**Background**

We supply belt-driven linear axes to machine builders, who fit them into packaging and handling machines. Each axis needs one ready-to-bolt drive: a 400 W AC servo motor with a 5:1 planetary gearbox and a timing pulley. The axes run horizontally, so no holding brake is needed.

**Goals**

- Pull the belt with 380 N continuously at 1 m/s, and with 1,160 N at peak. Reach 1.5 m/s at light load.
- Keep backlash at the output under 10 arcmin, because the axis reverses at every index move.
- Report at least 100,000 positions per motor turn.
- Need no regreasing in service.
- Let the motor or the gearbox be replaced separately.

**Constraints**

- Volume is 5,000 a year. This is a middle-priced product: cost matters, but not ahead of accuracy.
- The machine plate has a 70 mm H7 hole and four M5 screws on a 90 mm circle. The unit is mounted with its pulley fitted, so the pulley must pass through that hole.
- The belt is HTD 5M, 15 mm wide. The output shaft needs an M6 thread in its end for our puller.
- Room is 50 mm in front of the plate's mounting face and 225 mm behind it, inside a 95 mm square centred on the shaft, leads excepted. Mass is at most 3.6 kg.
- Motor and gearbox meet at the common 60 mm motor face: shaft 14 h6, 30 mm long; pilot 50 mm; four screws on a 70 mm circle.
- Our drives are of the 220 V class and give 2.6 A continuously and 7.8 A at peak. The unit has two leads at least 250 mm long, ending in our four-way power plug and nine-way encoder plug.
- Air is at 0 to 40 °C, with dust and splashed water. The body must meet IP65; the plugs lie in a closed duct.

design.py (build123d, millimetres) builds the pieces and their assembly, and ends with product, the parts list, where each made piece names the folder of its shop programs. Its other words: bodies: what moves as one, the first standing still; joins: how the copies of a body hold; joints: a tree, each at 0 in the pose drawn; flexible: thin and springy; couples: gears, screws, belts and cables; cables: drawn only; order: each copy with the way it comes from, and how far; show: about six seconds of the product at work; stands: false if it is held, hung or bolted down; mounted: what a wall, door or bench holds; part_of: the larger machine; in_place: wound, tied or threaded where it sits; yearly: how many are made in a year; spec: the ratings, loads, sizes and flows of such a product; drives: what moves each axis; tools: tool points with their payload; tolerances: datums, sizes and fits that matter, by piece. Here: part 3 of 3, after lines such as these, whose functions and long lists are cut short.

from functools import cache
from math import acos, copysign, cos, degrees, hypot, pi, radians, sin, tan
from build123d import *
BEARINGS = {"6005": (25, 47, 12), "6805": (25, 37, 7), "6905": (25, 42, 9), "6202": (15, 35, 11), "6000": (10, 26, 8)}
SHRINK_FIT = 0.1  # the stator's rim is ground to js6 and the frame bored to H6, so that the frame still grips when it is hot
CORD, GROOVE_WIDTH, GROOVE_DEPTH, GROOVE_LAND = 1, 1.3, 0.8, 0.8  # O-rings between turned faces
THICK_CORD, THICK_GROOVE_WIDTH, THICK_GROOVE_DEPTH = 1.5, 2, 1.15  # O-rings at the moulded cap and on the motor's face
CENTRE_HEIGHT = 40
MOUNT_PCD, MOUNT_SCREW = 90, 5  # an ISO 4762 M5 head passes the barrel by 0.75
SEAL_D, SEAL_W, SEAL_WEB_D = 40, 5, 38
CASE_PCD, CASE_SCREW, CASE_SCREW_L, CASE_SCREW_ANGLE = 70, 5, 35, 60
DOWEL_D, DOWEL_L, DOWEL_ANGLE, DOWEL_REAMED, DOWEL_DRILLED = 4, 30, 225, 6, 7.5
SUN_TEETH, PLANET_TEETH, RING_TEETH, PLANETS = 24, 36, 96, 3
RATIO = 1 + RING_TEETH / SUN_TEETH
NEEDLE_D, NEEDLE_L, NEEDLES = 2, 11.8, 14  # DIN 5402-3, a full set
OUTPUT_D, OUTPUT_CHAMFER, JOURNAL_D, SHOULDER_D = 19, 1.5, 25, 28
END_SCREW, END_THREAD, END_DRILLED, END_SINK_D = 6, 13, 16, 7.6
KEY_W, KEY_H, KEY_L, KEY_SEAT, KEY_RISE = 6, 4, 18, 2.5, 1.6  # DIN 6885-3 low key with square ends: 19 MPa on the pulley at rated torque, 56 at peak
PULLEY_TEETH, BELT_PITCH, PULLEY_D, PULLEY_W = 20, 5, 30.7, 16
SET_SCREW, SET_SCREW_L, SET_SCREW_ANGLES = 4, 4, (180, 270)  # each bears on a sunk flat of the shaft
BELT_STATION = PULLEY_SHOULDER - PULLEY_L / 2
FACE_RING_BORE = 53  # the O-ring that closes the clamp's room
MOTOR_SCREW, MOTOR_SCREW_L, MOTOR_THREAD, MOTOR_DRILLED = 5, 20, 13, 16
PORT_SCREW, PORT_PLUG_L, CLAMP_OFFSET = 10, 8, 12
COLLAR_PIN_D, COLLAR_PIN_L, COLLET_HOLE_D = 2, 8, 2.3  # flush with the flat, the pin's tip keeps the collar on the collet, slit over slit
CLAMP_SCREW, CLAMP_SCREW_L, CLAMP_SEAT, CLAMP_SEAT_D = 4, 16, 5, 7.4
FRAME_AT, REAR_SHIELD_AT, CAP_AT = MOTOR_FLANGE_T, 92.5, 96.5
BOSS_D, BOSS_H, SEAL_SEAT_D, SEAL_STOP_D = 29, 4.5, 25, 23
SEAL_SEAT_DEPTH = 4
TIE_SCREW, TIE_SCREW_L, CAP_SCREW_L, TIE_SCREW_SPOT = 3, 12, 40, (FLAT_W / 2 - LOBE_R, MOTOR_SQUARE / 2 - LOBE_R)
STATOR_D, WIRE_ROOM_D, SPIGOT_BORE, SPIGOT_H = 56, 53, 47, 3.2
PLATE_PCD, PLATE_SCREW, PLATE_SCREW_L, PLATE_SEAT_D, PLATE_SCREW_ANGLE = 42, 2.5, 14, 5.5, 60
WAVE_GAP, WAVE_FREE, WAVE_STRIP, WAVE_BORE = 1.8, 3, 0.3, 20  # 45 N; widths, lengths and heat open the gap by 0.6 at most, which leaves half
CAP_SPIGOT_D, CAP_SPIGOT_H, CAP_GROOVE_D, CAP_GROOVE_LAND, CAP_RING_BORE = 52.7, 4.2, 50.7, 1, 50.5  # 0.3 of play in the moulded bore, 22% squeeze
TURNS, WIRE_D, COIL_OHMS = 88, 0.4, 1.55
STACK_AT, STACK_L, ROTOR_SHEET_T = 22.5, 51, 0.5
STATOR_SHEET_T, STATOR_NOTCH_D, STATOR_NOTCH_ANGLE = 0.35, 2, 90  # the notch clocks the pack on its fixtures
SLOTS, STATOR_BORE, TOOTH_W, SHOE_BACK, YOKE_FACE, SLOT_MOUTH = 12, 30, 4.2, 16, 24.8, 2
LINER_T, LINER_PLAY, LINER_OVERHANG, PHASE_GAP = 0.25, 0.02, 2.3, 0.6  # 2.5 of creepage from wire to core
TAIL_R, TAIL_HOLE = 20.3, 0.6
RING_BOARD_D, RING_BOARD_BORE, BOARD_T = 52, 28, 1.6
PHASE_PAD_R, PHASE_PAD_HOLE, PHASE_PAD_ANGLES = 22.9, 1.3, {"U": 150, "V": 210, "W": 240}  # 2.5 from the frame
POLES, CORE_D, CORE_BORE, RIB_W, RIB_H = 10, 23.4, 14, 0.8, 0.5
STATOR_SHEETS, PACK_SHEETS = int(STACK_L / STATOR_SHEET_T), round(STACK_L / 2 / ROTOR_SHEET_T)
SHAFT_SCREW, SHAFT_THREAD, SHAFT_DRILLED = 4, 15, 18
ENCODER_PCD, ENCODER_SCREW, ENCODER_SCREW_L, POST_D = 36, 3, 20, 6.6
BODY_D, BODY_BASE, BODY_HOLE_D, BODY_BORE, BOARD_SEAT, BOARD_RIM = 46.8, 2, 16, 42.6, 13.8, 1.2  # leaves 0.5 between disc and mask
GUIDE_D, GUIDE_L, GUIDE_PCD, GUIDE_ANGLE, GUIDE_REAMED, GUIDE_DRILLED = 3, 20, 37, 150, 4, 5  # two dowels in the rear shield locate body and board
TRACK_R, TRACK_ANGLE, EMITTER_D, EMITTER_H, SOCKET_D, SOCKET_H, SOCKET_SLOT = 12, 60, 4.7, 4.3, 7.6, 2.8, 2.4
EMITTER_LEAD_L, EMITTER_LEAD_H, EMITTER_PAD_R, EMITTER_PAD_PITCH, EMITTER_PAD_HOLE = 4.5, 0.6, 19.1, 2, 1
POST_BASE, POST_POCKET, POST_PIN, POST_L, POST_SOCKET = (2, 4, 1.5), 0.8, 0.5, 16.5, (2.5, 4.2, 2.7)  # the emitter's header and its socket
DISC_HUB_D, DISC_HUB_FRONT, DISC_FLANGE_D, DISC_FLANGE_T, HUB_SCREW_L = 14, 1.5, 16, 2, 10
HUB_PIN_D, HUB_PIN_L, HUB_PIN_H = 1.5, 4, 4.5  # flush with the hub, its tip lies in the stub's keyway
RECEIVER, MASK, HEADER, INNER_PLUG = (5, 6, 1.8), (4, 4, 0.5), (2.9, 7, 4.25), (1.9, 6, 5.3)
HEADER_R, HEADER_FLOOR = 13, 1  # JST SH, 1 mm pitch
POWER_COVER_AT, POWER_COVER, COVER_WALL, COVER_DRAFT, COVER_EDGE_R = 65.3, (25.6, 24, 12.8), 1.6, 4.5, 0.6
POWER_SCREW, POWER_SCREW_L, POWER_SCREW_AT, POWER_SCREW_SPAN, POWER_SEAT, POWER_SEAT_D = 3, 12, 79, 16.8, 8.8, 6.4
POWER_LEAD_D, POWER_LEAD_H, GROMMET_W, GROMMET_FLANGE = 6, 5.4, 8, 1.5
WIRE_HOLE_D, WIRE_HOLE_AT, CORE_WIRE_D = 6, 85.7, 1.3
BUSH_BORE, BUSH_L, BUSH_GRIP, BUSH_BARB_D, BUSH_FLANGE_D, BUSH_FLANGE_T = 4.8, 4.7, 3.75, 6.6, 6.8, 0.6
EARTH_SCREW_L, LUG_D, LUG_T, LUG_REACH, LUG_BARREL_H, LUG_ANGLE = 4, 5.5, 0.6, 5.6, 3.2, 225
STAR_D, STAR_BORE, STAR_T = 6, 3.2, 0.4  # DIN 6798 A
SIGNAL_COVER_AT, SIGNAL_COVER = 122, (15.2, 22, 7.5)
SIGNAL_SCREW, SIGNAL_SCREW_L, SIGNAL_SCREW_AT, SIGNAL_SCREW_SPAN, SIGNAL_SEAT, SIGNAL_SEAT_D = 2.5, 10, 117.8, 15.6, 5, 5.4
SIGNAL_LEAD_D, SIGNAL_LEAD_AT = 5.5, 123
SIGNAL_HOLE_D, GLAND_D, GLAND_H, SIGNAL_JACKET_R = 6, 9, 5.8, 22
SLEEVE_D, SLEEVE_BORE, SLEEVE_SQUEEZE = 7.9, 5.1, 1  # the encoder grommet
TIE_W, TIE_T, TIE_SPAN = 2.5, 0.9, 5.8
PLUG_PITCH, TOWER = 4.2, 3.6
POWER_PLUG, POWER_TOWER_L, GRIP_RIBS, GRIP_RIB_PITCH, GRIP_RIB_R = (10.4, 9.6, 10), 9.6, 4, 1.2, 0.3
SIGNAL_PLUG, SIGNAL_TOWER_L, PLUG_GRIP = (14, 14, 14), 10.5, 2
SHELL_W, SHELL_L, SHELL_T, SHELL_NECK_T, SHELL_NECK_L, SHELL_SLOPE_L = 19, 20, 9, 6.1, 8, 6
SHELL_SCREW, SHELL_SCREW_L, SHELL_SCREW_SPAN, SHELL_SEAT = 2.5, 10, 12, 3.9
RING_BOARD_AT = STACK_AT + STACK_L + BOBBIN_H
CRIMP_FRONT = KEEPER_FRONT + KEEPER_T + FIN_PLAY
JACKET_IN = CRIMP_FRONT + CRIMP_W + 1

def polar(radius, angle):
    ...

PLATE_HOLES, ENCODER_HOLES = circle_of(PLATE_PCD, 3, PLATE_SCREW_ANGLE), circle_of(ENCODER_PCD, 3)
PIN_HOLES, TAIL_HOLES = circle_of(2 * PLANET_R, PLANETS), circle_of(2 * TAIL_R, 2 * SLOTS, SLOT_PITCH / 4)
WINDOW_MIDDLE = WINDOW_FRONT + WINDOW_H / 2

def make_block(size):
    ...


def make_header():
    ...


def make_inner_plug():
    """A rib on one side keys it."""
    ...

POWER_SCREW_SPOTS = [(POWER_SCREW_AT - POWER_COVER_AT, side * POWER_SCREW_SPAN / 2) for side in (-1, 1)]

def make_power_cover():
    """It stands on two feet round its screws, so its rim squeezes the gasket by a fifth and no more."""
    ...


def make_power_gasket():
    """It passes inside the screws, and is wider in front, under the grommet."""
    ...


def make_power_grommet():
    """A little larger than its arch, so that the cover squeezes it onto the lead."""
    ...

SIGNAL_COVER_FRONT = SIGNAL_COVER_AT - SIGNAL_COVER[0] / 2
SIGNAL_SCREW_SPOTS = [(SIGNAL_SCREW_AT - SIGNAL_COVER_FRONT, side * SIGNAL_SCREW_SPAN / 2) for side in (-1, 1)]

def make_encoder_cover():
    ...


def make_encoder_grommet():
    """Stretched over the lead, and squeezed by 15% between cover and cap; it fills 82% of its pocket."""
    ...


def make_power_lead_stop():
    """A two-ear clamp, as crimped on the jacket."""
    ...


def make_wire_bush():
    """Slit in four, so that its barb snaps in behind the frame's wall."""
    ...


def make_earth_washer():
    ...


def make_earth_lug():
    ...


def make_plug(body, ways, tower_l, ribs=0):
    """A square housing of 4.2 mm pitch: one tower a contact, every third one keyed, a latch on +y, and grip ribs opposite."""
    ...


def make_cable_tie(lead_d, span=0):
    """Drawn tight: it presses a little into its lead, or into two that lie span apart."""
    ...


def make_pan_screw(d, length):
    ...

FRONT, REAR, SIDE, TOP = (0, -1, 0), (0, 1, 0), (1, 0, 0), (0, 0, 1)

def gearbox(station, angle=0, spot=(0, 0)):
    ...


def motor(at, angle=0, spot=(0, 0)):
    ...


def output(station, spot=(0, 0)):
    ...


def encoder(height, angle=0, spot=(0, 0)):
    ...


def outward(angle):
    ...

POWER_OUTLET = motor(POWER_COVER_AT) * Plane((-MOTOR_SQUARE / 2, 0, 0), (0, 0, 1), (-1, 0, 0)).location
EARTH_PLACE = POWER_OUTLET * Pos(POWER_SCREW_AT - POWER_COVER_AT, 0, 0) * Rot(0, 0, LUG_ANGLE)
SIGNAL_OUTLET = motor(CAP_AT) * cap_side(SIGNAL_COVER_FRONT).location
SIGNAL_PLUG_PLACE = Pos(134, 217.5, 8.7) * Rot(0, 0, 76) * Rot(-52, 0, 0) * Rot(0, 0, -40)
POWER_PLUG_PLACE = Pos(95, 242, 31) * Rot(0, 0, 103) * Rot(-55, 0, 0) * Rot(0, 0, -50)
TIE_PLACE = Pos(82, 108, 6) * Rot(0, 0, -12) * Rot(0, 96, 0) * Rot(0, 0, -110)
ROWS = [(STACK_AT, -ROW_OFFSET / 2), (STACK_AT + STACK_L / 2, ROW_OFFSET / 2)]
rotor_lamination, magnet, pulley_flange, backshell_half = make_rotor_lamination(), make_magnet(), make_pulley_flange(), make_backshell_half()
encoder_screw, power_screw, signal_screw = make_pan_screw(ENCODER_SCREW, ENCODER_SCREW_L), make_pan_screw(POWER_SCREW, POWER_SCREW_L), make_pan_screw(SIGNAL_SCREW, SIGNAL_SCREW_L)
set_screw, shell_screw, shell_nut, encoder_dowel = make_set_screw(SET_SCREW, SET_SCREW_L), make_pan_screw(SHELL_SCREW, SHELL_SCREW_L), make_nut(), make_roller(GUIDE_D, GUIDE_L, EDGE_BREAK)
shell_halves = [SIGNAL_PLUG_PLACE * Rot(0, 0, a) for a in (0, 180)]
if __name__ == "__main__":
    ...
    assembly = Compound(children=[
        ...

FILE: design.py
        encoder(BOARD_SEAT - RECEIVER[2], TRACK_ANGLE, (TRACK_R, 0)) * make_block(RECEIVER),  # Receiver-1
        encoder(BOARD_SEAT - RECEIVER[2] - MASK[2], TRACK_ANGLE, (TRACK_R, 0)) * make_block(MASK),  # Mask-1
        *[encoder(BOARD_SEAT + BOARD_T, 0, spot) * encoder_screw for spot in ENCODER_HOLES],  # Encoder screw
        encoder(BOARD_SEAT + BOARD_T, 0, (-HEADER_R, 0)) * make_header(),  # Board socket-1
        encoder(BOARD_SEAT + BOARD_T + HEADER_FLOOR, 0, (-HEADER_R, 0)) * make_inner_plug(),  # Board plug-1
        POWER_OUTLET * make_power_cover(),  # Power cover-1
        POWER_OUTLET * make_power_gasket(),  # Power gasket-1
        POWER_OUTLET * Plane.YZ.offset(0.1).location * make_power_grommet(),  # Power grommet-1
        POWER_OUTLET * Pos(CRIMP_FRONT, 0, POWER_LEAD_H) * Plane.YZ.location * make_power_lead_stop(),  # Power lead stop-1
        *[POWER_OUTLET * Pos(*spot, POWER_SEAT) * power_screw for spot in POWER_SCREW_SPOTS],  # Power cover screw
        POWER_OUTLET * Pos(WIRE_HOLE_AT - POWER_COVER_AT, 0, 0) * make_wire_bush(),  # Wire bush-1
        EARTH_PLACE * make_earth_washer(),  # Earth washer-1
        EARTH_PLACE * Pos(0, 0, STAR_T) * make_earth_lug(),  # Earth lug-1

        EARTH_PLACE * Pos(0, 0, STAR_T + LUG_T) * make_pan_screw(POWER_SCREW, EARTH_SCREW_L),  # Earth screw-1
        SIGNAL_OUTLET * make_encoder_cover(),  # Encoder cover-1
        SIGNAL_OUTLET * Pos(SIGNAL_LEAD_AT - SIGNAL_COVER_FRONT, 0, -SLEEVE_SQUEEZE / 2) * make_encoder_grommet(),  # Encoder grommet-1
        motor(SIGNAL_LEAD_AT, 0, (-SIGNAL_JACKET_R - 0.6 - TIE_W / 2, 0)) * outward(0) * make_cable_tie(SIGNAL_LEAD_D),  # Encoder lead stop-1
        *[SIGNAL_OUTLET * Pos(*spot, SIGNAL_SEAT) * signal_screw for spot in SIGNAL_SCREW_SPOTS],  # Encoder cover screw
        POWER_PLUG_PLACE * make_plug(POWER_PLUG, 2, POWER_TOWER_L, GRIP_RIBS),  # Power plug-1
        SIGNAL_PLUG_PLACE * Pos(0, 0, SHELL_L - PLUG_GRIP) * make_plug(SIGNAL_PLUG, 3, SIGNAL_TOWER_L),  # Encoder plug-1
        *[place * backshell_half for place in shell_halves],  # Backshell half
        *[place * Pos(-SHELL_SCREW_SPAN / 2, -SHELL_SEAT, SHELL_NECK_L / 2) * outward(-90) * shell_screw for place in shell_halves],  # Backshell screw
        *[place * Pos(SHELL_SCREW_SPAN / 2, -SHELL_SEAT, SHELL_NECK_L / 2) * outward(-90) * shell_nut for place in shell_halves],  # Backshell nut
        TIE_PLACE * make_cable_tie(SIGNAL_LEAD_D, TIE_SPAN),  # Cable tie-1
    ])


# ---- Leads
def run(d, finish, points, first=None, last=None):
    """A cable through points, which passes each one as the arc through it and its neighbours would."""
    points = [Vector(p) for p in points]
    chords = [b - a for a, b in zip(points, points[1:])]
    ways = [Vector(first or chords[0]), *[a / a.length**2 + b / b.length**2 for a, b in zip(chords, chords[1:])], Vector(last or chords[-1])]
    return {"d": d, "finish": finish, "through": [["housing", [round(v, 2) for v in p], [round(v, 3) for v in w.normalized()]] for p, w in zip(points, ways)]}


def spot_on(place, x=0, y=0, z=0):
    return tuple((place * Pos(x, y, z)).position)


def way_of(place, x=0, y=0, z=1):
    return tuple(Vector(spot_on(place, x, y, z)) - place.position)


JACKET_END = spot_on(POWER_OUTLET, JACKET_IN, 0, POWER_LEAD_H)
SLEEVE = [(153.5, 221, 12), (145, 226.5, 16.5), (139, 229.5, 19.5), (131, 235, 22)]
POWER_PATH = [JACKET_END, spot_on(POWER_OUTLET, 0, 0, POWER_LEAD_H), (37.5, 125.5, 36.5), (43, 118.5, 29), (51, 114, 20.5), (63, 109.5, 12.5), spot_on(TIE_PLACE, TIE_SPAN / 2), (105, 104, 4),
              (135, 107, 3), (166, 121.5, 3), (180, 146, 3), (180, 175, 3), (169, 202, 6), *SLEEVE]
SIGNAL_PATH = [spot_on(motor(SIGNAL_LEAD_AT), -SIGNAL_JACKET_R), spot_on(SIGNAL_OUTLET, SIGNAL_LEAD_AT - SIGNAL_COVER_FRONT, 0, SIGNAL_COVER[2]), (45, 189, 35), (48, 179, 27), (45, 164, 18),
               (42.5, 145, 11), (47, 128, 8), (60, 118, 6), spot_on(TIE_PLACE, -TIE_SPAN / 2), (102, 112, 3), (125, 120, 3), (149, 136, 3), (161, 159, 3), (161, 183, 3), (153, 202, 3),
               (143, 213, 4.5), spot_on(SIGNAL_PLUG_PLACE), spot_on(SIGNAL_PLUG_PLACE, z=SHELL_NECK_L)]
PHASE_COLOURS = {"U": "red plastic", "V": "white plastic", "W": "black plastic"}
EARTH_COLOUR = "#78c850 plastic"
SIGNAL_COLOURS = ["brown plastic", "grey plastic", "blue plastic", "#203080 plastic", "tin"]  # 5 V, ground, data +, data -, shield


def phase_core(name, across, lift):
    """From the end of the jacket, over the earth screw, through the bush and in a loop to its pad."""
    angle, turn = PHASE_PAD_ANGLES[name], copysign(1, PHASE_PAD_ANGLES[name] - 180)
    hole_x, height = WIRE_HOLE_AT + lift - POWER_COVER_AT, POWER_LEAD_H + 0.6 + lift
    return run(CORE_WIRE_D, PHASE_COLOURS[name], [
        *[spot_on(POWER_OUTLET, x, across, z) for x, z in ((JACKET_IN, height), (hole_x - 6, height), (hole_x - 1.8, height - 1.8), (hole_x, 0), (hole_x, -BUSH_GRIP))],
        spot_on(motor(WIRE_HOLE_AT + 1 + lift, 180 + turn * (13 - 2 * lift)), TAIL_R + 0.2 - lift), spot_on(motor(WIRE_HOLE_AT + 0.5 + lift, angle - turn * (5 + 5 * lift)), TAIL_R + 1.7 - lift),
        spot_on(motor(RING_BOARD_AT + BOARD_T, angle), PHASE_PAD_R)], REAR, FRONT)


def earth_core():
    """It loops past the bush and back to its lug, so it is the last core that a pull would reach."""
    approach = [spot_on(POWER_OUTLET, *point) for point in ((JACKET_IN, 1.6, 4.4), (15, 2.9, 6.4))]
    loop = [spot_on(EARTH_PLACE, -LUG_REACH - out, 0, STAR_T + LUG_BARREL_H + up) for out, up in ((2.8, 5.6), (4.8, 4.8), (5.6, 2.8), (4.8, 0.8), (2.8, 0), (0, 0), (-2, 0))]
    return run(CORE_WIRE_D, EARTH_COLOUR, approach + loop, REAR)


def signal_core(finish, way):
    """A loop over the board lets the cap be drawn off far enough to reach the plug."""
    lead, plug = SIGNAL_LEAD_AT - CAP_AT, BOARD_SEAT + BOARD_T + HEADER_FLOOR + INNER_PLUG[2]
    loop = [(-10, plug + 7.5), (10, plug + 8.4), (12.7, plug + 5.7), (10, plug + 3), (3 - HEADER_R, plug + 3), (0.9 - HEADER_R, plug + 2.1), (-HEADER_R, plug)]
    return run(0.7, finish, [spot_on(encoder(lead), -SIGNAL_JACKET_R, 0.8 * way), *[spot_on(encoder(z), x, way) for x, z in loop]], -Vector(SIDE), FRONT)


def emitter_lead(finish, side):
    """The sleeved end of a lead, soldered to the foot of its header pin."""
    return run(0.5, finish, [spot_on(encoder(BODY_BASE + EMITTER_LEAD_H, TRACK_ANGLE), TRACK_R + EMITTER_LEAD_L, 0.6 * side),
                             spot_on(encoder(BODY_BASE - POST_POCKET + POST_BASE[2] + 0.5, TRACK_ANGLE), EMITTER_PAD_R - POST_PIN / 2, side * EMITTER_PAD_PITCH / 2)])


def plug_core(finish, x, y):
    return run(CORE_WIRE_D + 0.3, finish, [Vector(SLEEVE[-1]) + Vector(way_of(POWER_PLUG_PLACE, x, y, 0)), *[spot_on(POWER_PLUG_PLACE, x * PLUG_PITCH / 2, y * PLUG_PITCH / 2, z) for z in (0, 4)]])


# Supply: the drive stands in its own cabinet; its breaker and overload model protect the motor, and its contactor and stop button cut it. There is no brake and no fan.
#   Phases U, V, W   from the drive's inverter, 220 V class, 2.6 A rated and 7.8 A peak, on 0.5 mm2 cores:
#                    power plug pins 1 to 3, power lead, connection ring, twelve coils in star
#   Earth            power plug pin 4, power lead, earth lug and serrated washer on a screw of their own in the frame
#   5 V, 0.15 A      from the drive: encoder plug, encoder lead, board socket; it feeds the board's 3.3 V regulator, and the emitter through its socket and header
#   Position         receiver, amplifiers, comparators and line counter, two ADCs, RS-485 driver, TVS array at the board socket, one pair in the encoder lead, the drive's encoder input
cables = [
    run(POWER_LEAD_D, "#383436 rubber", POWER_PATH, FRONT),
    run(POWER_LEAD_D + 1, "#383436 rubber", SLEEVE[:3]),  # shrink sleeve
    run(SIGNAL_LEAD_D, "#383436 rubber", SIGNAL_PATH, SIDE, way_of(SIGNAL_PLUG_PLACE)),
    run(SIGNAL_LEAD_D + 0.8, "#383436 rubber", [spot_on(SIGNAL_PLUG_PLACE, z=z) for z in (-4, 0)]),  # shrink sleeve
    phase_core("U", -1.4, 0), phase_core("V", 1.4, 0), phase_core("W", 0, 1.2),
    earth_core(),
    plug_core(PHASE_COLOURS["U"], -1, 1), plug_core(PHASE_COLOURS["V"], 1, 1), plug_core(PHASE_COLOURS["W"], -1, -1), plug_core(EARTH_COLOUR, 1, -1),
    *[signal_core(finish, k - 2) for k, finish in enumerate(SIGNAL_COLOURS)],
    emitter_lead("red plastic", -1), emitter_lead("black plastic", 1),
]


# ---- The product
def copies(name, count, first=1, step=1):
    return [f"{name}-{k}" for k in range(first, first + count * step, step)]


def made(name, material, finish, **more):
    return {name: {"folder": name.lower().replace(" ", "_"), "material": material, "finish": finish, **more}}


def bearing(name, size):
    listed = "ball bearing 6905-2RS, 25 x 42 x 9" if size == "6905" else f"BEARING {size}"
    return {f"{name} {ring}": {"bought": listed, "material": "bearing steel 100Cr6", "finish": "steel"} for ring in ("inner", "outer")}


def put(names, way, travel):
    return {"put": [names] if isinstance(names, str) else names, "from": list(way), "travel": travel}


def rings(name):
    return [f"{name} inner-1", f"{name} outer-1"]


def pack(name, laminations, way):
    """The sheets drop from the die onto a keyed mandrel, where their varnish is baked; the pack goes on as one."""
    return {"group": name, "steps": [{"put": laminations[:1]}, *[put(lamination, way, 8) for lamination in laminations[1:]]]}


def planet_steps(k):
    """The needles are stood in grease on the first washer, and the second shuts them in: the planet goes into its window as one unit."""
    first = k * NEEDLES + 1
    return [{"group": f"planet {k + 1}", "steps": [{"put": [f"Planet-{k + 1}"]}, put(f"Thrust washer-{2 * k + 1}", FRONT, 5),
                                                    *[put(copies("Needle", NEEDLES // 2, first + odd, 2), REAR, 20) for odd in (0, 1)], put(f"Thrust washer-{2 * k + 2}", REAR, 5)]},
            put(f"@planet {k + 1}", way_of(output(0), *polar(1, 360 * k / PLANETS), 0), 35)]


BLACK, BLACK_PLASTIC = "#3c3739 paint", "#353234 plastic"
STATOR_STACK, ROTOR_STACK = copies("Stator lamination", STATOR_SHEETS), copies("Rotor lamination", 2 * PACK_SHEETS)
ROTOR_PACKS = ROTOR_STACK[:PACK_SHEETS], ROTOR_STACK[PACK_SHEETS:]
MOTOR_RATED, MOTOR_PEAK, MOTOR_TOP_RPM, EFFICIENCY = 1.27, 3.82, 5000, 0.97
BELT_R = PULLEY_TEETH * BELT_PITCH / (2 * pi)
CENTRE = [0, 0, CENTRE_HEIGHT]

product = {
    "name": "400 W AC servo motor with 5:1 planetary gearbox and timing pulley",
    "yearly": 5000,
    "pieces": {
        **made("Output housing", "aluminium 6061-T6", "aluminium"),
        **made("Ring housing", "alloy steel 42CrMo4", "blackened steel"),
        **made("Motor adapter", "aluminium 6061-T6", BLACK),
        **made("Carrier", "alloy steel 42CrMo4", "steel"),
        **made("Planet", "case-hardening steel 16MnCr5", "steel"),
        **made("Sun", "case-hardening steel 16MnCr5", "steel"),
        **made("Planet pin", "bearing steel 100Cr6", "steel"),
        **made("Thrust washer", "spring steel", "steel"),
        **made("Input hub", "alloy steel 42CrMo4", "steel"),
        **made("Clamp collar", "steel C45", "blackened steel"),
        **made("Pulley", "aluminium 6061-T6", "aluminium", set=True),
        **made("Pulley flange", "aluminium 5052-H32", "aluminium"),
        **made("Front shield", "aluminium 6061-T6", BLACK),
        **made("Frame", "aluminium 6063-T6", BLACK),
        **made("Rear shield", "aluminium 6061-T6", BLACK),
        **made("Rear cap", "PBT-GF30 V0", "#3c3739 plastic"),
        **made("Bearing plate", "steel DC01", "zinc steel"),
        **made("Stator lamination", "electrical steel M270-35A", "steel"),
        **made("Rotor lamination", "steel DC01", "steel"),
        **made("Tooth insulator", "PBT-GF30 V0", "#e6dcc0 plastic"),
        **made("Connection ring", "FR4", "green plastic"),
        **made("Motor shaft", "steel C45", "steel"),
        **made("Balance ring", "aluminium 6061-T6", "aluminium"),
        **made("Encoder body", "PPS-GF40", BLACK_PLASTIC),
        **made("Disc hub", "aluminium 6061-T6", "aluminium"),
        **made("Encoder board", "FR4", "green plastic"),
        **made("Power cover", "PBT-GF30 V0", BLACK_PLASTIC),
        **made("Encoder cover", "PBT-GF30 V0", BLACK_PLASTIC),
        **made("Power gasket", "rubber NBR", "black rubber"),
        **made("Power grommet", "rubber NBR", "black rubber"),
        **made("Encoder grommet", "rubber NBR", "black rubber"),
        **bearing("Output bearing", "6005"), **bearing("Carrier bearing", "6805"), **bearing("Hub bearing", "6905"),
        **bearing("Front bearing", "6202"), **bearing("Rear bearing", "6000"),
        "Needle": {"bought": f"needle roller NRB {NEEDLE_D} x {NEEDLE_L}", "material": "bearing steel 100Cr6", "finish": "steel"},
        "Shim": {"bought": "shim ring DIN 988 30 x 37 x 0.5", "material": "spring steel", "finish": "steel"},
        "Dowel": {"bought": f"ISO2338 {DOWEL_D}x{DOWEL_L}"},
        "Key": {"bought": f"parallel key DIN 6885-3 form B {KEY_W} x {KEY_H} x {KEY_L}", "material": "steel C45", "finish": "steel"},
        "Output seal": {"bought": f"shaft seal TC {JOURNAL_D} x {SEAL_D} x {SEAL_W}", "material": "rubber NBR", "finish": "#262833 rubber"},
        "Motor seal": {"bought": f"shaft seal TC {BEARINGS['6202'][0]} x {SEAL_SEAT_D} x {SEAL_SEAT_DEPTH}", "material": "rubber NBR", "finish": "#262833 rubber"},
        "Collar pin": {"bought": f"spring pin ISO 8752 {COLLAR_PIN_D} x {COLLAR_PIN_L}", "material": "spring steel", "finish": "blackened steel"},
        "Hub pin": {"bought": f"spring pin ISO 8752 {HUB_PIN_D} x {HUB_PIN_L}", "material": "spring steel", "finish": "blackened steel"},
        "Encoder dowel": {"bought": f"ISO2338 {GUIDE_D}x{GUIDE_L}"},
        "Hub circlip": {"bought": "circlip DIN 471 25 x 1.2", "material": "spring steel", "finish": "blackened steel", "flexible": True},
        "Bore circlip": {"bought": "snap ring SB 42 x 1.5 for a bore, without lugs", "material": "spring steel", "finish": "blackened steel", "flexible": True},
        "Shaft circlip": {"bought": "circlip DIN 471 15 x 1", "material": "spring steel", "finish": "blackened steel", "flexible": True},
        "Wave washer": {"bought": f"bearing preload wave washer, clinging in a 26 mm bore, {WAVE_STRIP} strip, {WAVE_FREE} mm free, 45 N at {WAVE_GAP} mm", "material": "spring steel", "finish": "blackened steel", "flexible": True},
        "Front O-ring": {"bought": f"ORING {STATOR_D - 2 * CORD}x{CORD}"},
        "Rear O-ring": {"bought": f"ORING {WIRE_ROOM_D - 2 * CORD}x{CORD}"},
        "Cap O-ring": {"bought": f"ORING {CAP_RING_BORE}x{THICK_CORD}"},
        "Face O-ring": {"bought": f"ORING {FACE_RING_BORE}x{THICK_CORD}"},
        "Housing screw": {"bought": f"ISO4762 M{CASE_SCREW}x{CASE_SCREW_L}", "finish": "blackened steel"},
        "Motor screw": {"bought": f"ISO4762 M{MOTOR_SCREW}x{MOTOR_SCREW_L}", "finish": "zinc steel"},
        "Spring washer": {"bought": "spring washer DIN 7980 5", "material": "spring steel", "finish": "zinc steel"},
        "Clamp screw": {"bought": f"ISO4762 M{CLAMP_SCREW}x{CLAMP_SCREW_L}", "finish": "blackened steel"},
        "Access plug": {"bought": f"ISO4026 M{PORT_SCREW}x{PORT_PLUG_L}", "finish": "zinc steel"},
        "Set screw": {"bought": f"ISO4026 M{SET_SCREW}x{SET_SCREW_L}", "finish": "blackened steel"},
        "Shield screw": {"bought": f"ISO4762 M{TIE_SCREW}x{TIE_SCREW_L}", "finish": "blackened steel"},
        "Cap screw": {"bought": f"ISO4762 M{TIE_SCREW}x{CAP_SCREW_L}", "finish": "blackened steel"},
        "Plate screw": {"bought": f"ISO7045 M{PLATE_SCREW}x{PLATE_SCREW_L}"},
        "Hub screw": {"bought": f"ISO4762 M{SHAFT_SCREW}x{HUB_SCREW_L}"},
        "Encoder screw": {"bought": f"ISO7045 M{ENCODER_SCREW}x{ENCODER_SCREW_L}"},
        "Power cover screw": {"bought": f"ISO7045 M{POWER_SCREW}x{POWER_SCREW_L}", "finish": "blackened steel"},
        "Encoder cover screw": {"bought": f"ISO7045 M{SIGNAL_SCREW}x{SIGNAL_SCREW_L}", "finish": "blackened steel"},
        "Earth screw": {"bought": f"ISO7045 M{POWER_SCREW}x{EARTH_SCREW_L}"},
        "Backshell screw": {"bought": f"ISO7045 M{SHELL_SCREW}x{SHELL_SCREW_L}", "finish": "blackened steel"},
        "Backshell nut": {"bought": f"ISO4032 M{SHELL_SCREW}", "finish": "zinc steel"},
        "Coil": {"bought": f"enamelled copper wire {WIRE_D} mm, {TURNS} turns, one tooth of the motor winding, {COIL_OHMS} ohm, class F", "material": "copper", "finish": "copper", "grams": 12.7},
        "Slot liner": {"bought": f"aramid and polyester slot paper {LINER_T}, class F, creased", "material": "PET", "finish": "#e9dfc4 plastic"},
        "Magnet": {"bought": "NdFeB arc magnet N42SH, crowned, 25.5 x 7.3 x 2.7", "material": "neodymium", "finish": "nickel", "grams": 3.3},
        "Retaining band": {"bought": "glass-fibre banding tape with epoxy, wound", "material": "glass", "finish": "#c9c08a plastic", "grams": 0.9},
        "Code disc": {"bought": "glass encoder disc 28 x 10 x 1, 1024 lines with index and commutation tracks", "material": "glass", "finish": "clear"},
        "Mask": {"bought": "chrome-on-glass encoder mask 4 x 4", "material": "glass", "finish": "chrome"},
        "Receiver": {"bought": "phased photodiode array with differential preamplifiers, 3.3 V, 6 x 5 package", "material": "PC", "finish": "black plastic"},
        "Emitter": {"bought": "infrared emitter 850 nm 20 mA with collimating lens, TO-46", "material": "glass", "finish": "nickel"},
        "Emitter header": {"bought": "pin header 1 x 2, 2 mm pitch, with 0.5 square pins in an insulating base", "material": "PA6", "finish": "black plastic"},
        "Emitter socket": {"bought": "bottom-entry socket 1 x 2, 2 mm pitch", "material": "PA6", "finish": "black plastic"},
        "Board socket": {"bought": "JST BM05B-SRSS-TB header, 5 ways", "material": "PA6", "finish": "#efe9d8 plastic"},
        "Board plug": {"bought": "JST SHR-05V-S plug with crimp contacts", "material": "PBT-GF30", "finish": "white plastic"},
        "Wire bush": {"bought": "insulating snap bush for a 6 mm hole", "material": "PA6", "finish": "white plastic"},
        "Earth washer": {"bought": "serrated lock washer DIN 6798 A 3.2", "material": "spring steel", "finish": "zinc steel"},
        "Earth lug": {"bought": "ring terminal M3 for 0.5 mm2", "material": "copper", "finish": "tin"},
        "Power plug": {"bought": "latching power plug 2 x 2, 4.2 mm pitch, 600 V 9 A (Mini-Fit Jr.), with contacts", "material": "PA6", "finish": BLACK_PLASTIC},
        "Encoder plug": {"bought": "latching plug 3 x 3, 4.2 mm pitch (Mini-Universal MATE-N-LOK), with contacts", "material": "PA6", "finish": "#dedad8 plastic"},
        "Backshell half": {"bought": "strain-relief backshell half for the 3 x 3 plug", "material": "PA6", "finish": "#474243 plastic"},
        "Power lead stop": {"bought": "two-ear crimp clamp 5 to 7 mm, 5 wide", "material": "stainless steel 304", "finish": "steel"},
        **{name: {"bought": "cable tie 2.5 mm", "material": "PA6", "finish": BLACK_PLASTIC} for name in ("Cable tie", "Encoder lead stop")},  # the second lies inside the cap and takes a pull on its lead
    },
    "bodies": {
        "housing": ["Output housing-1"],
        "output": ["Carrier-1", "Output bearing inner-1", "Carrier bearing inner-1", "Key-1", "Pulley-1", *copies("Pulley flange", 2), *copies("Set screw", 2),
                   *copies("Planet pin", PLANETS), *copies("Needle", PLANETS * NEEDLES)],
        **{f"planet {k}": [f"Planet-{k}", *copies("Thrust washer", 2, 2 * k - 1)] for k in range(1, PLANETS + 1)},
        "rotor": ["Motor shaft-1", "Sun-1", "Input hub-1", "Hub bearing inner-1", "Hub circlip-1", "Clamp collar-1", "Clamp screw-1", "Collar pin-1", *ROTOR_STACK, *copies("Magnet", 2 * POLES),
                  *copies("Retaining band", 2), *copies("Balance ring", 2), "Front bearing inner-1", "Shaft circlip-1", "Rear bearing inner-1", "Disc hub-1", "Hub pin-1", "Code disc-1", "Hub screw-1"],
    },
    # The gearbox is greased for life and closed with flange sealant; set screws, access plug, hub screw, and the screws of bearing plate
    # and power cover go in with threadlocker, which also seals the through holes of the last two.
    "joins": [
        ["Output seal-1", "Output housing-1", "press"], ["Output bearing inner-1", "Carrier-1", "press"], ["Carrier bearing inner-1", "Carrier-1", "press"],
        ["Pulley-1", "Carrier-1", "glue"],  # retaining compound takes up the play of bore and key
        ["Motor seal-1", "Front shield-1", "press"], ["Collar pin-1", "Clamp collar-1", "press"], ["Hub pin-1", "Disc hub-1", "press"],
        *[[dowel, "Rear shield-1", "press"] for dowel in copies("Encoder dowel", 2)],
        ["Wave washer-1", "Rear shield-1", "press"],  # a gapped washer that clings in its bore by its own spring, drawn closed
        *[[pin, "Carrier-1", "press"] for pin in copies("Planet pin", PLANETS)],
        *[[f"Thrust washer-{k + 1}", f"Planet-{k // 2 + 1}", "press"] for k in range(2 * PLANETS)],
        *[[flange, "Pulley-1", "stake"] for flange in copies("Pulley flange", 2)],
        ["Sun-1", "Input hub-1", "press"], ["Hub bearing inner-1", "Input hub-1", "press"],
        ["Clamp collar-1", "Input hub-1", "clamp"], ["Input hub-1", "Motor shaft-1", "clamp"],
        ["Front bearing inner-1", "Motor shaft-1", "press"], ["Rear bearing inner-1", "Motor shaft-1", "press"],
        *[[a, b, "glue"] for stack in (STATOR_STACK, *ROTOR_PACKS) for a, b in zip(stack, stack[1:])],  # bonding varnish
        *[[lamination, "Frame-1", "press"] for lamination in STATOR_STACK],  # the frame is shrunk on hot, not pressed
        *[[lamination, "Motor shaft-1", "press"] for lamination in ROTOR_STACK],
        *[[ring, "Motor shaft-1", "press"] for ring in copies("Balance ring", 2)],
        *[[f"Magnet-{k + 1}", f"{holder}-{k // POLES + 1}", "glue"] for k in range(2 * POLES) for holder in ("Balance ring", "Retaining band")],  # their epoxy bed lies mainly on the core's laminations
        *[[f"Tooth insulator-{k + 1}", STATOR_STACK[k // SLOTS * (STATOR_SHEETS - 1)], "glue"] for k in range(2 * SLOTS)],  # impregnating varnish
        *[[f"Coil-{k % SLOTS + 1}", f"Tooth insulator-{k + 1}", "tie"] for k in range(2 * SLOTS)],
        *[[f"Coil-{k}", f"Slot liner-{k}", "tie"] for k in range(1, SLOTS + 1)],
        *[[coil_copy, "Connection ring-1", "solder"] for coil_copy in copies("Coil", SLOTS)],
        *[[insulator_copy, "Connection ring-1", "glue"] for insulator_copy in copies("Tooth insulator", SLOTS, SLOTS + 1)],  # epoxy at each tongue
        ["Wire bush-1", "Frame-1", "snap"], ["Emitter-1", "Encoder body-1", "glue"], ["Emitter header-1", "Encoder body-1", "glue"],
        ["Code disc-1", "Disc hub-1", "glue"], ["Mask-1", "Receiver-1", "glue"],  # under a microscope: the disc true to the hub's bore and pin, the mask to the board's dowel holes
        *[[part, "Encoder board-1", "solder"] for part in ("Receiver-1", "Board socket-1", "Emitter socket-1")],
        ["Board plug-1", "Board socket-1", "press"],  # a friction lock, pulled by hand
    ],
    "joints": [
        {"name": "output", "type": "hinge", "on": "housing", "moves": "output", "at": CENTRE, "axis": REAR},
        {"name": "rotor", "type": "hinge", "on": "housing", "moves": "rotor", "at": spot_on(motor(STACK_AT)), "axis": REAR},
        *[{"name": f"planet {k + 1}", "type": "hinge", "on": "output", "moves": f"planet {k + 1}", "at": spot_on(output(WINDOW_MIDDLE, spot)), "axis": REAR} for k, spot in enumerate(PIN_HOLES)],
    ],
    "couples": [
        *[{"follows": f"planet {k}", "drive": "output", "ratio": -RING_TEETH / PLANET_TEETH, "between": [f"Planet-{k}", "Ring housing-1"]} for k in range(1, PLANETS + 1)],
        {"follows": "rotor", "drive": "output", "ratio": RATIO, "between": ["Sun-1", "Planet-1"]},
    ],
    "drives": [{"joint": "output", "by": ["Coil-1", "Magnet-1"], "rated": round(MOTOR_RATED * RATIO * EFFICIENCY, 1), "peak": round(MOTOR_PEAK * RATIO * EFFICIENCY, 1),
                "speed": 6 * MOTOR_TOP_RPM / RATIO, "brake": False}],
    "tools": [{"on": "Pulley-1", "at": [BELT_R, BELT_STATION, CENTRE_HEIGHT], "payload_kg": 39}],  # the rated belt pull
    "cables": cables,
    "order": [
        {"group": "carrier", "steps": [
            {"put": ["Carrier-1"]}, *[step for k in range(PLANETS) for step in planet_steps(k)], put(copies("Planet pin", PLANETS), REAR, 40),
            put(rings("Output bearing"), FRONT, 55), put(rings("Carrier bearing"), REAR, 15)]},
        {"put": ["Output housing-1"]}, put("@carrier", REAR, 65), put("Output seal-1", FRONT, 40),
        put("Ring housing-1", REAR, 40), put("Dowel-1", REAR, 35),  # the ring is turned into mesh before it is pinned
        {"group": "collar", "steps": [{"put": ["Clamp collar-1"]}, put("Clamp screw-1", TOP, 30)]},  # the screw is only started
        {"group": "input", "steps": [
            {"put": ["Input hub-1"]}, put("Sun-1", FRONT, 15), put(rings("Hub bearing"), REAR, 25), put("Hub circlip-1", REAR, 20),
            put("@collar", REAR, 15), put("Collar pin-1", way_of(gearbox(0), 1, 0, 0), 12)]},
        {"group": "adapter", "steps": [
            {"put": ["Motor adapter-1"]}, put("@input", REAR, 65), put("Bore circlip-1", REAR, 25), put("Shim-1", FRONT, 35)]},
        put("@adapter", REAR, 35), put(copies("Housing screw", 4), REAR, 70),
        pack("stator pack", STATOR_STACK, REAR), pack("front pack", ROTOR_PACKS[0], REAR), pack("rear pack", ROTOR_PACKS[1], FRONT),
        {"group": "stator", "steps": [
            {"put": ["@stator pack"]}, put(copies("Slot liner", SLOTS), REAR, 60),
            *[put(copies("Tooth insulator", SLOTS // 2, first, 2), way, 35) for first, way in ((1, FRONT), (2, FRONT), (SLOTS + 1, REAR), (SLOTS + 2, REAR))],
            *[{"put": copies("Coil", SLOTS // 2, first, 2), "in_place": "wound"} for first in (1, 2)], put("Connection ring-1", REAR, 10)]},
        {"group": "rotor", "steps": [
            {"put": ["Motor shaft-1"]}, put("Balance ring-1", REAR, 90), put("@front pack", REAR, 90), put("@rear pack", REAR, 65),
            *[put(f"Magnet-{k + 1}", way_of(motor(0), *polar(1, ROWS[k // POLES][1] + 360 * k / POLES), 0), 10) for k in range(2 * POLES)], put("Balance ring-2", REAR, 30),
            *[{"put": [name], "in_place": "wound"} for name in copies("Retaining band", 2)], put(rings("Front bearing"), FRONT, 45), put("Shaft circlip-1", FRONT, 35), put(rings("Rear bearing"), REAR, 25),
            put("Front shield-1", FRONT, 45), put("Motor seal-1", FRONT, 35), put("Bearing plate-1", REAR, 95), put(copies("Plate screw", 3), FRONT, 20), put("Front O-ring-1", REAR, 100)]},
        {"group": "rear shield", "steps": [
            {"put": ["Rear shield-1"]}, put(copies("Encoder dowel", 2), REAR, 12), put("Rear O-ring-1", FRONT, 10), put("Cap O-ring-1", REAR, 20), put("Wave washer-1", FRONT, 12)]},
        {"group": "code wheel", "steps": [{"put": ["Disc hub-1"]}, put("Hub pin-1", TOP, 8), put("Code disc-1", REAR, 8)]},
        {"group": "board", "steps": [{"put": ["Encoder board-1"]}, put("Receiver-1", FRONT, 8), put("Mask-1", FRONT, 8), put(["Board socket-1", "Emitter socket-1"], REAR, 8)]},
        {"group": "motor", "steps": [
            {"put": ["Frame-1"]}, put("@stator", FRONT, 80), put("Wire bush-1", SIDE, 10), put("@rotor", FRONT, 100), put(copies("Shield screw", 4), FRONT, 20),
            put("@rear shield", REAR, 25), put(copies("Shield screw", 4, 5), REAR, 20),
            put("Encoder body-1", REAR, 20), put("Emitter-1", REAR, 15), put("Emitter header-1", REAR, 18), put("@code wheel", REAR, 15), put("Hub screw-1", REAR, 15),
            put("@board", REAR, 12), put(copies("Encoder screw", 3), REAR, 25), put("Board plug-1", REAR, 10),
            # Phasing: a current from U to V holds the rotor, and the angle that the encoder then reads is written to its memory as the commutation offset.
            {"put": ["Encoder lead stop-1"], "in_place": "tied"}, put("Rear cap-1", REAR, 35), put(copies("Cap screw", 4), REAR, 50),
            put("Power gasket-1", SIDE, 10), put("Earth washer-1", SIDE, 10), put("Earth lug-1", SIDE, 10), put("Earth screw-1", SIDE, 10),
            put("Power grommet-1", SIDE, 10), put("Power lead stop-1", SIDE, 10), put("Power cover-1", SIDE, 15), put(copies("Power cover screw", 2), SIDE, 20),
            put("Encoder grommet-1", SIDE, 10), put("Encoder cover-1", way_of(SIGNAL_OUTLET), 12), put(copies("Encoder cover screw", 2), way_of(SIGNAL_OUTLET), 15)]},
        put("Face O-ring-1", REAR, 5), put("@motor", REAR, 40), put(copies("Spring washer", 4), REAR, 130), put(copies("Motor screw", 4), REAR, 150),
        put("Access plug-1", TOP, 15),  # after the clamp screw has been turned under the port and tightened
        put("Key-1", way_of(output(0), 1, 0, 0), 12),
        {"group": "pulley", "steps": [{"put": ["Pulley-1"]}, put("Pulley flange-1", FRONT, 8), put("Pulley flange-2", REAR, 8)]},
        put("@pulley", FRONT, 30), *[put(f"Set screw-{k + 1}", way_of(output(0), *polar(1, a), 0), 12) for k, a in enumerate(SET_SCREW_ANGLES)],
        {"group": "encoder plug", "steps": [
            {"put": ["Encoder plug-1"]}, *[put(f"Backshell half-{k + 1}", way_of(SIGNAL_PLUG_PLACE, 0, side, 0), 15) for k, side in enumerate((-1, 1))],
            *[put(f"Backshell nut-{k + 1}", way_of(SIGNAL_PLUG_PLACE, 0, side, 0), 8) for k, side in enumerate((-1, 1))],
            *[put(f"Backshell screw-{k + 1}", way_of(SIGNAL_PLUG_PLACE, 0, side, 0), 15) for k, side in enumerate((-1, 1))]]},
        put("@encoder plug", TOP, 30), put("Power plug-1", way_of(POWER_PLUG_PLACE), 20), {"put": ["Cable tie-1"], "in_place": "tied"},
    ],
    "tolerances": {  # the stator's shrink fit
        "Frame": {"features": [{"at": [STATOR_D / 2, 0, STACK_AT + STACK_L / 2 - FRAME_AT], "size": "H6"}]},
        "Stator lamination": {"features": [{"at": [(STATOR_D + SHRINK_FIT) / 2, 0, STATOR_SHEET_T / 2], "size": "js6"}]},
    },
    "show": [
        {"move": {"output": 360}, "seconds": 2.2}, {"move": {"output": 270}, "seconds": 0.8}, {"move": {"output": 180}, "seconds": 0.8}, {"move": {"output": 0}, "seconds": 2.2}],
    "stands": False,
    "mounted": ["Output housing-1"],
    "part_of": "belt-driven linear axis",
    "spec": {
        "grams": 3200,
        "volts": 220, "watts": 400, "ip": 65,  # the body only; the plugs are not sealed
        "mates": [["Output housing-1", f"PCD {MOUNT_PCD}"], ["Carrier-1", f"M{END_SCREW}"]],
        "loads": [{"on": "Pulley-1", "newtons": 1160, "way": [0, 0, -1], "at": [0, BELT_STATION, CENTRE_HEIGHT]}, {"joint": "output", "newton_metres": 18.5}],
    },
}
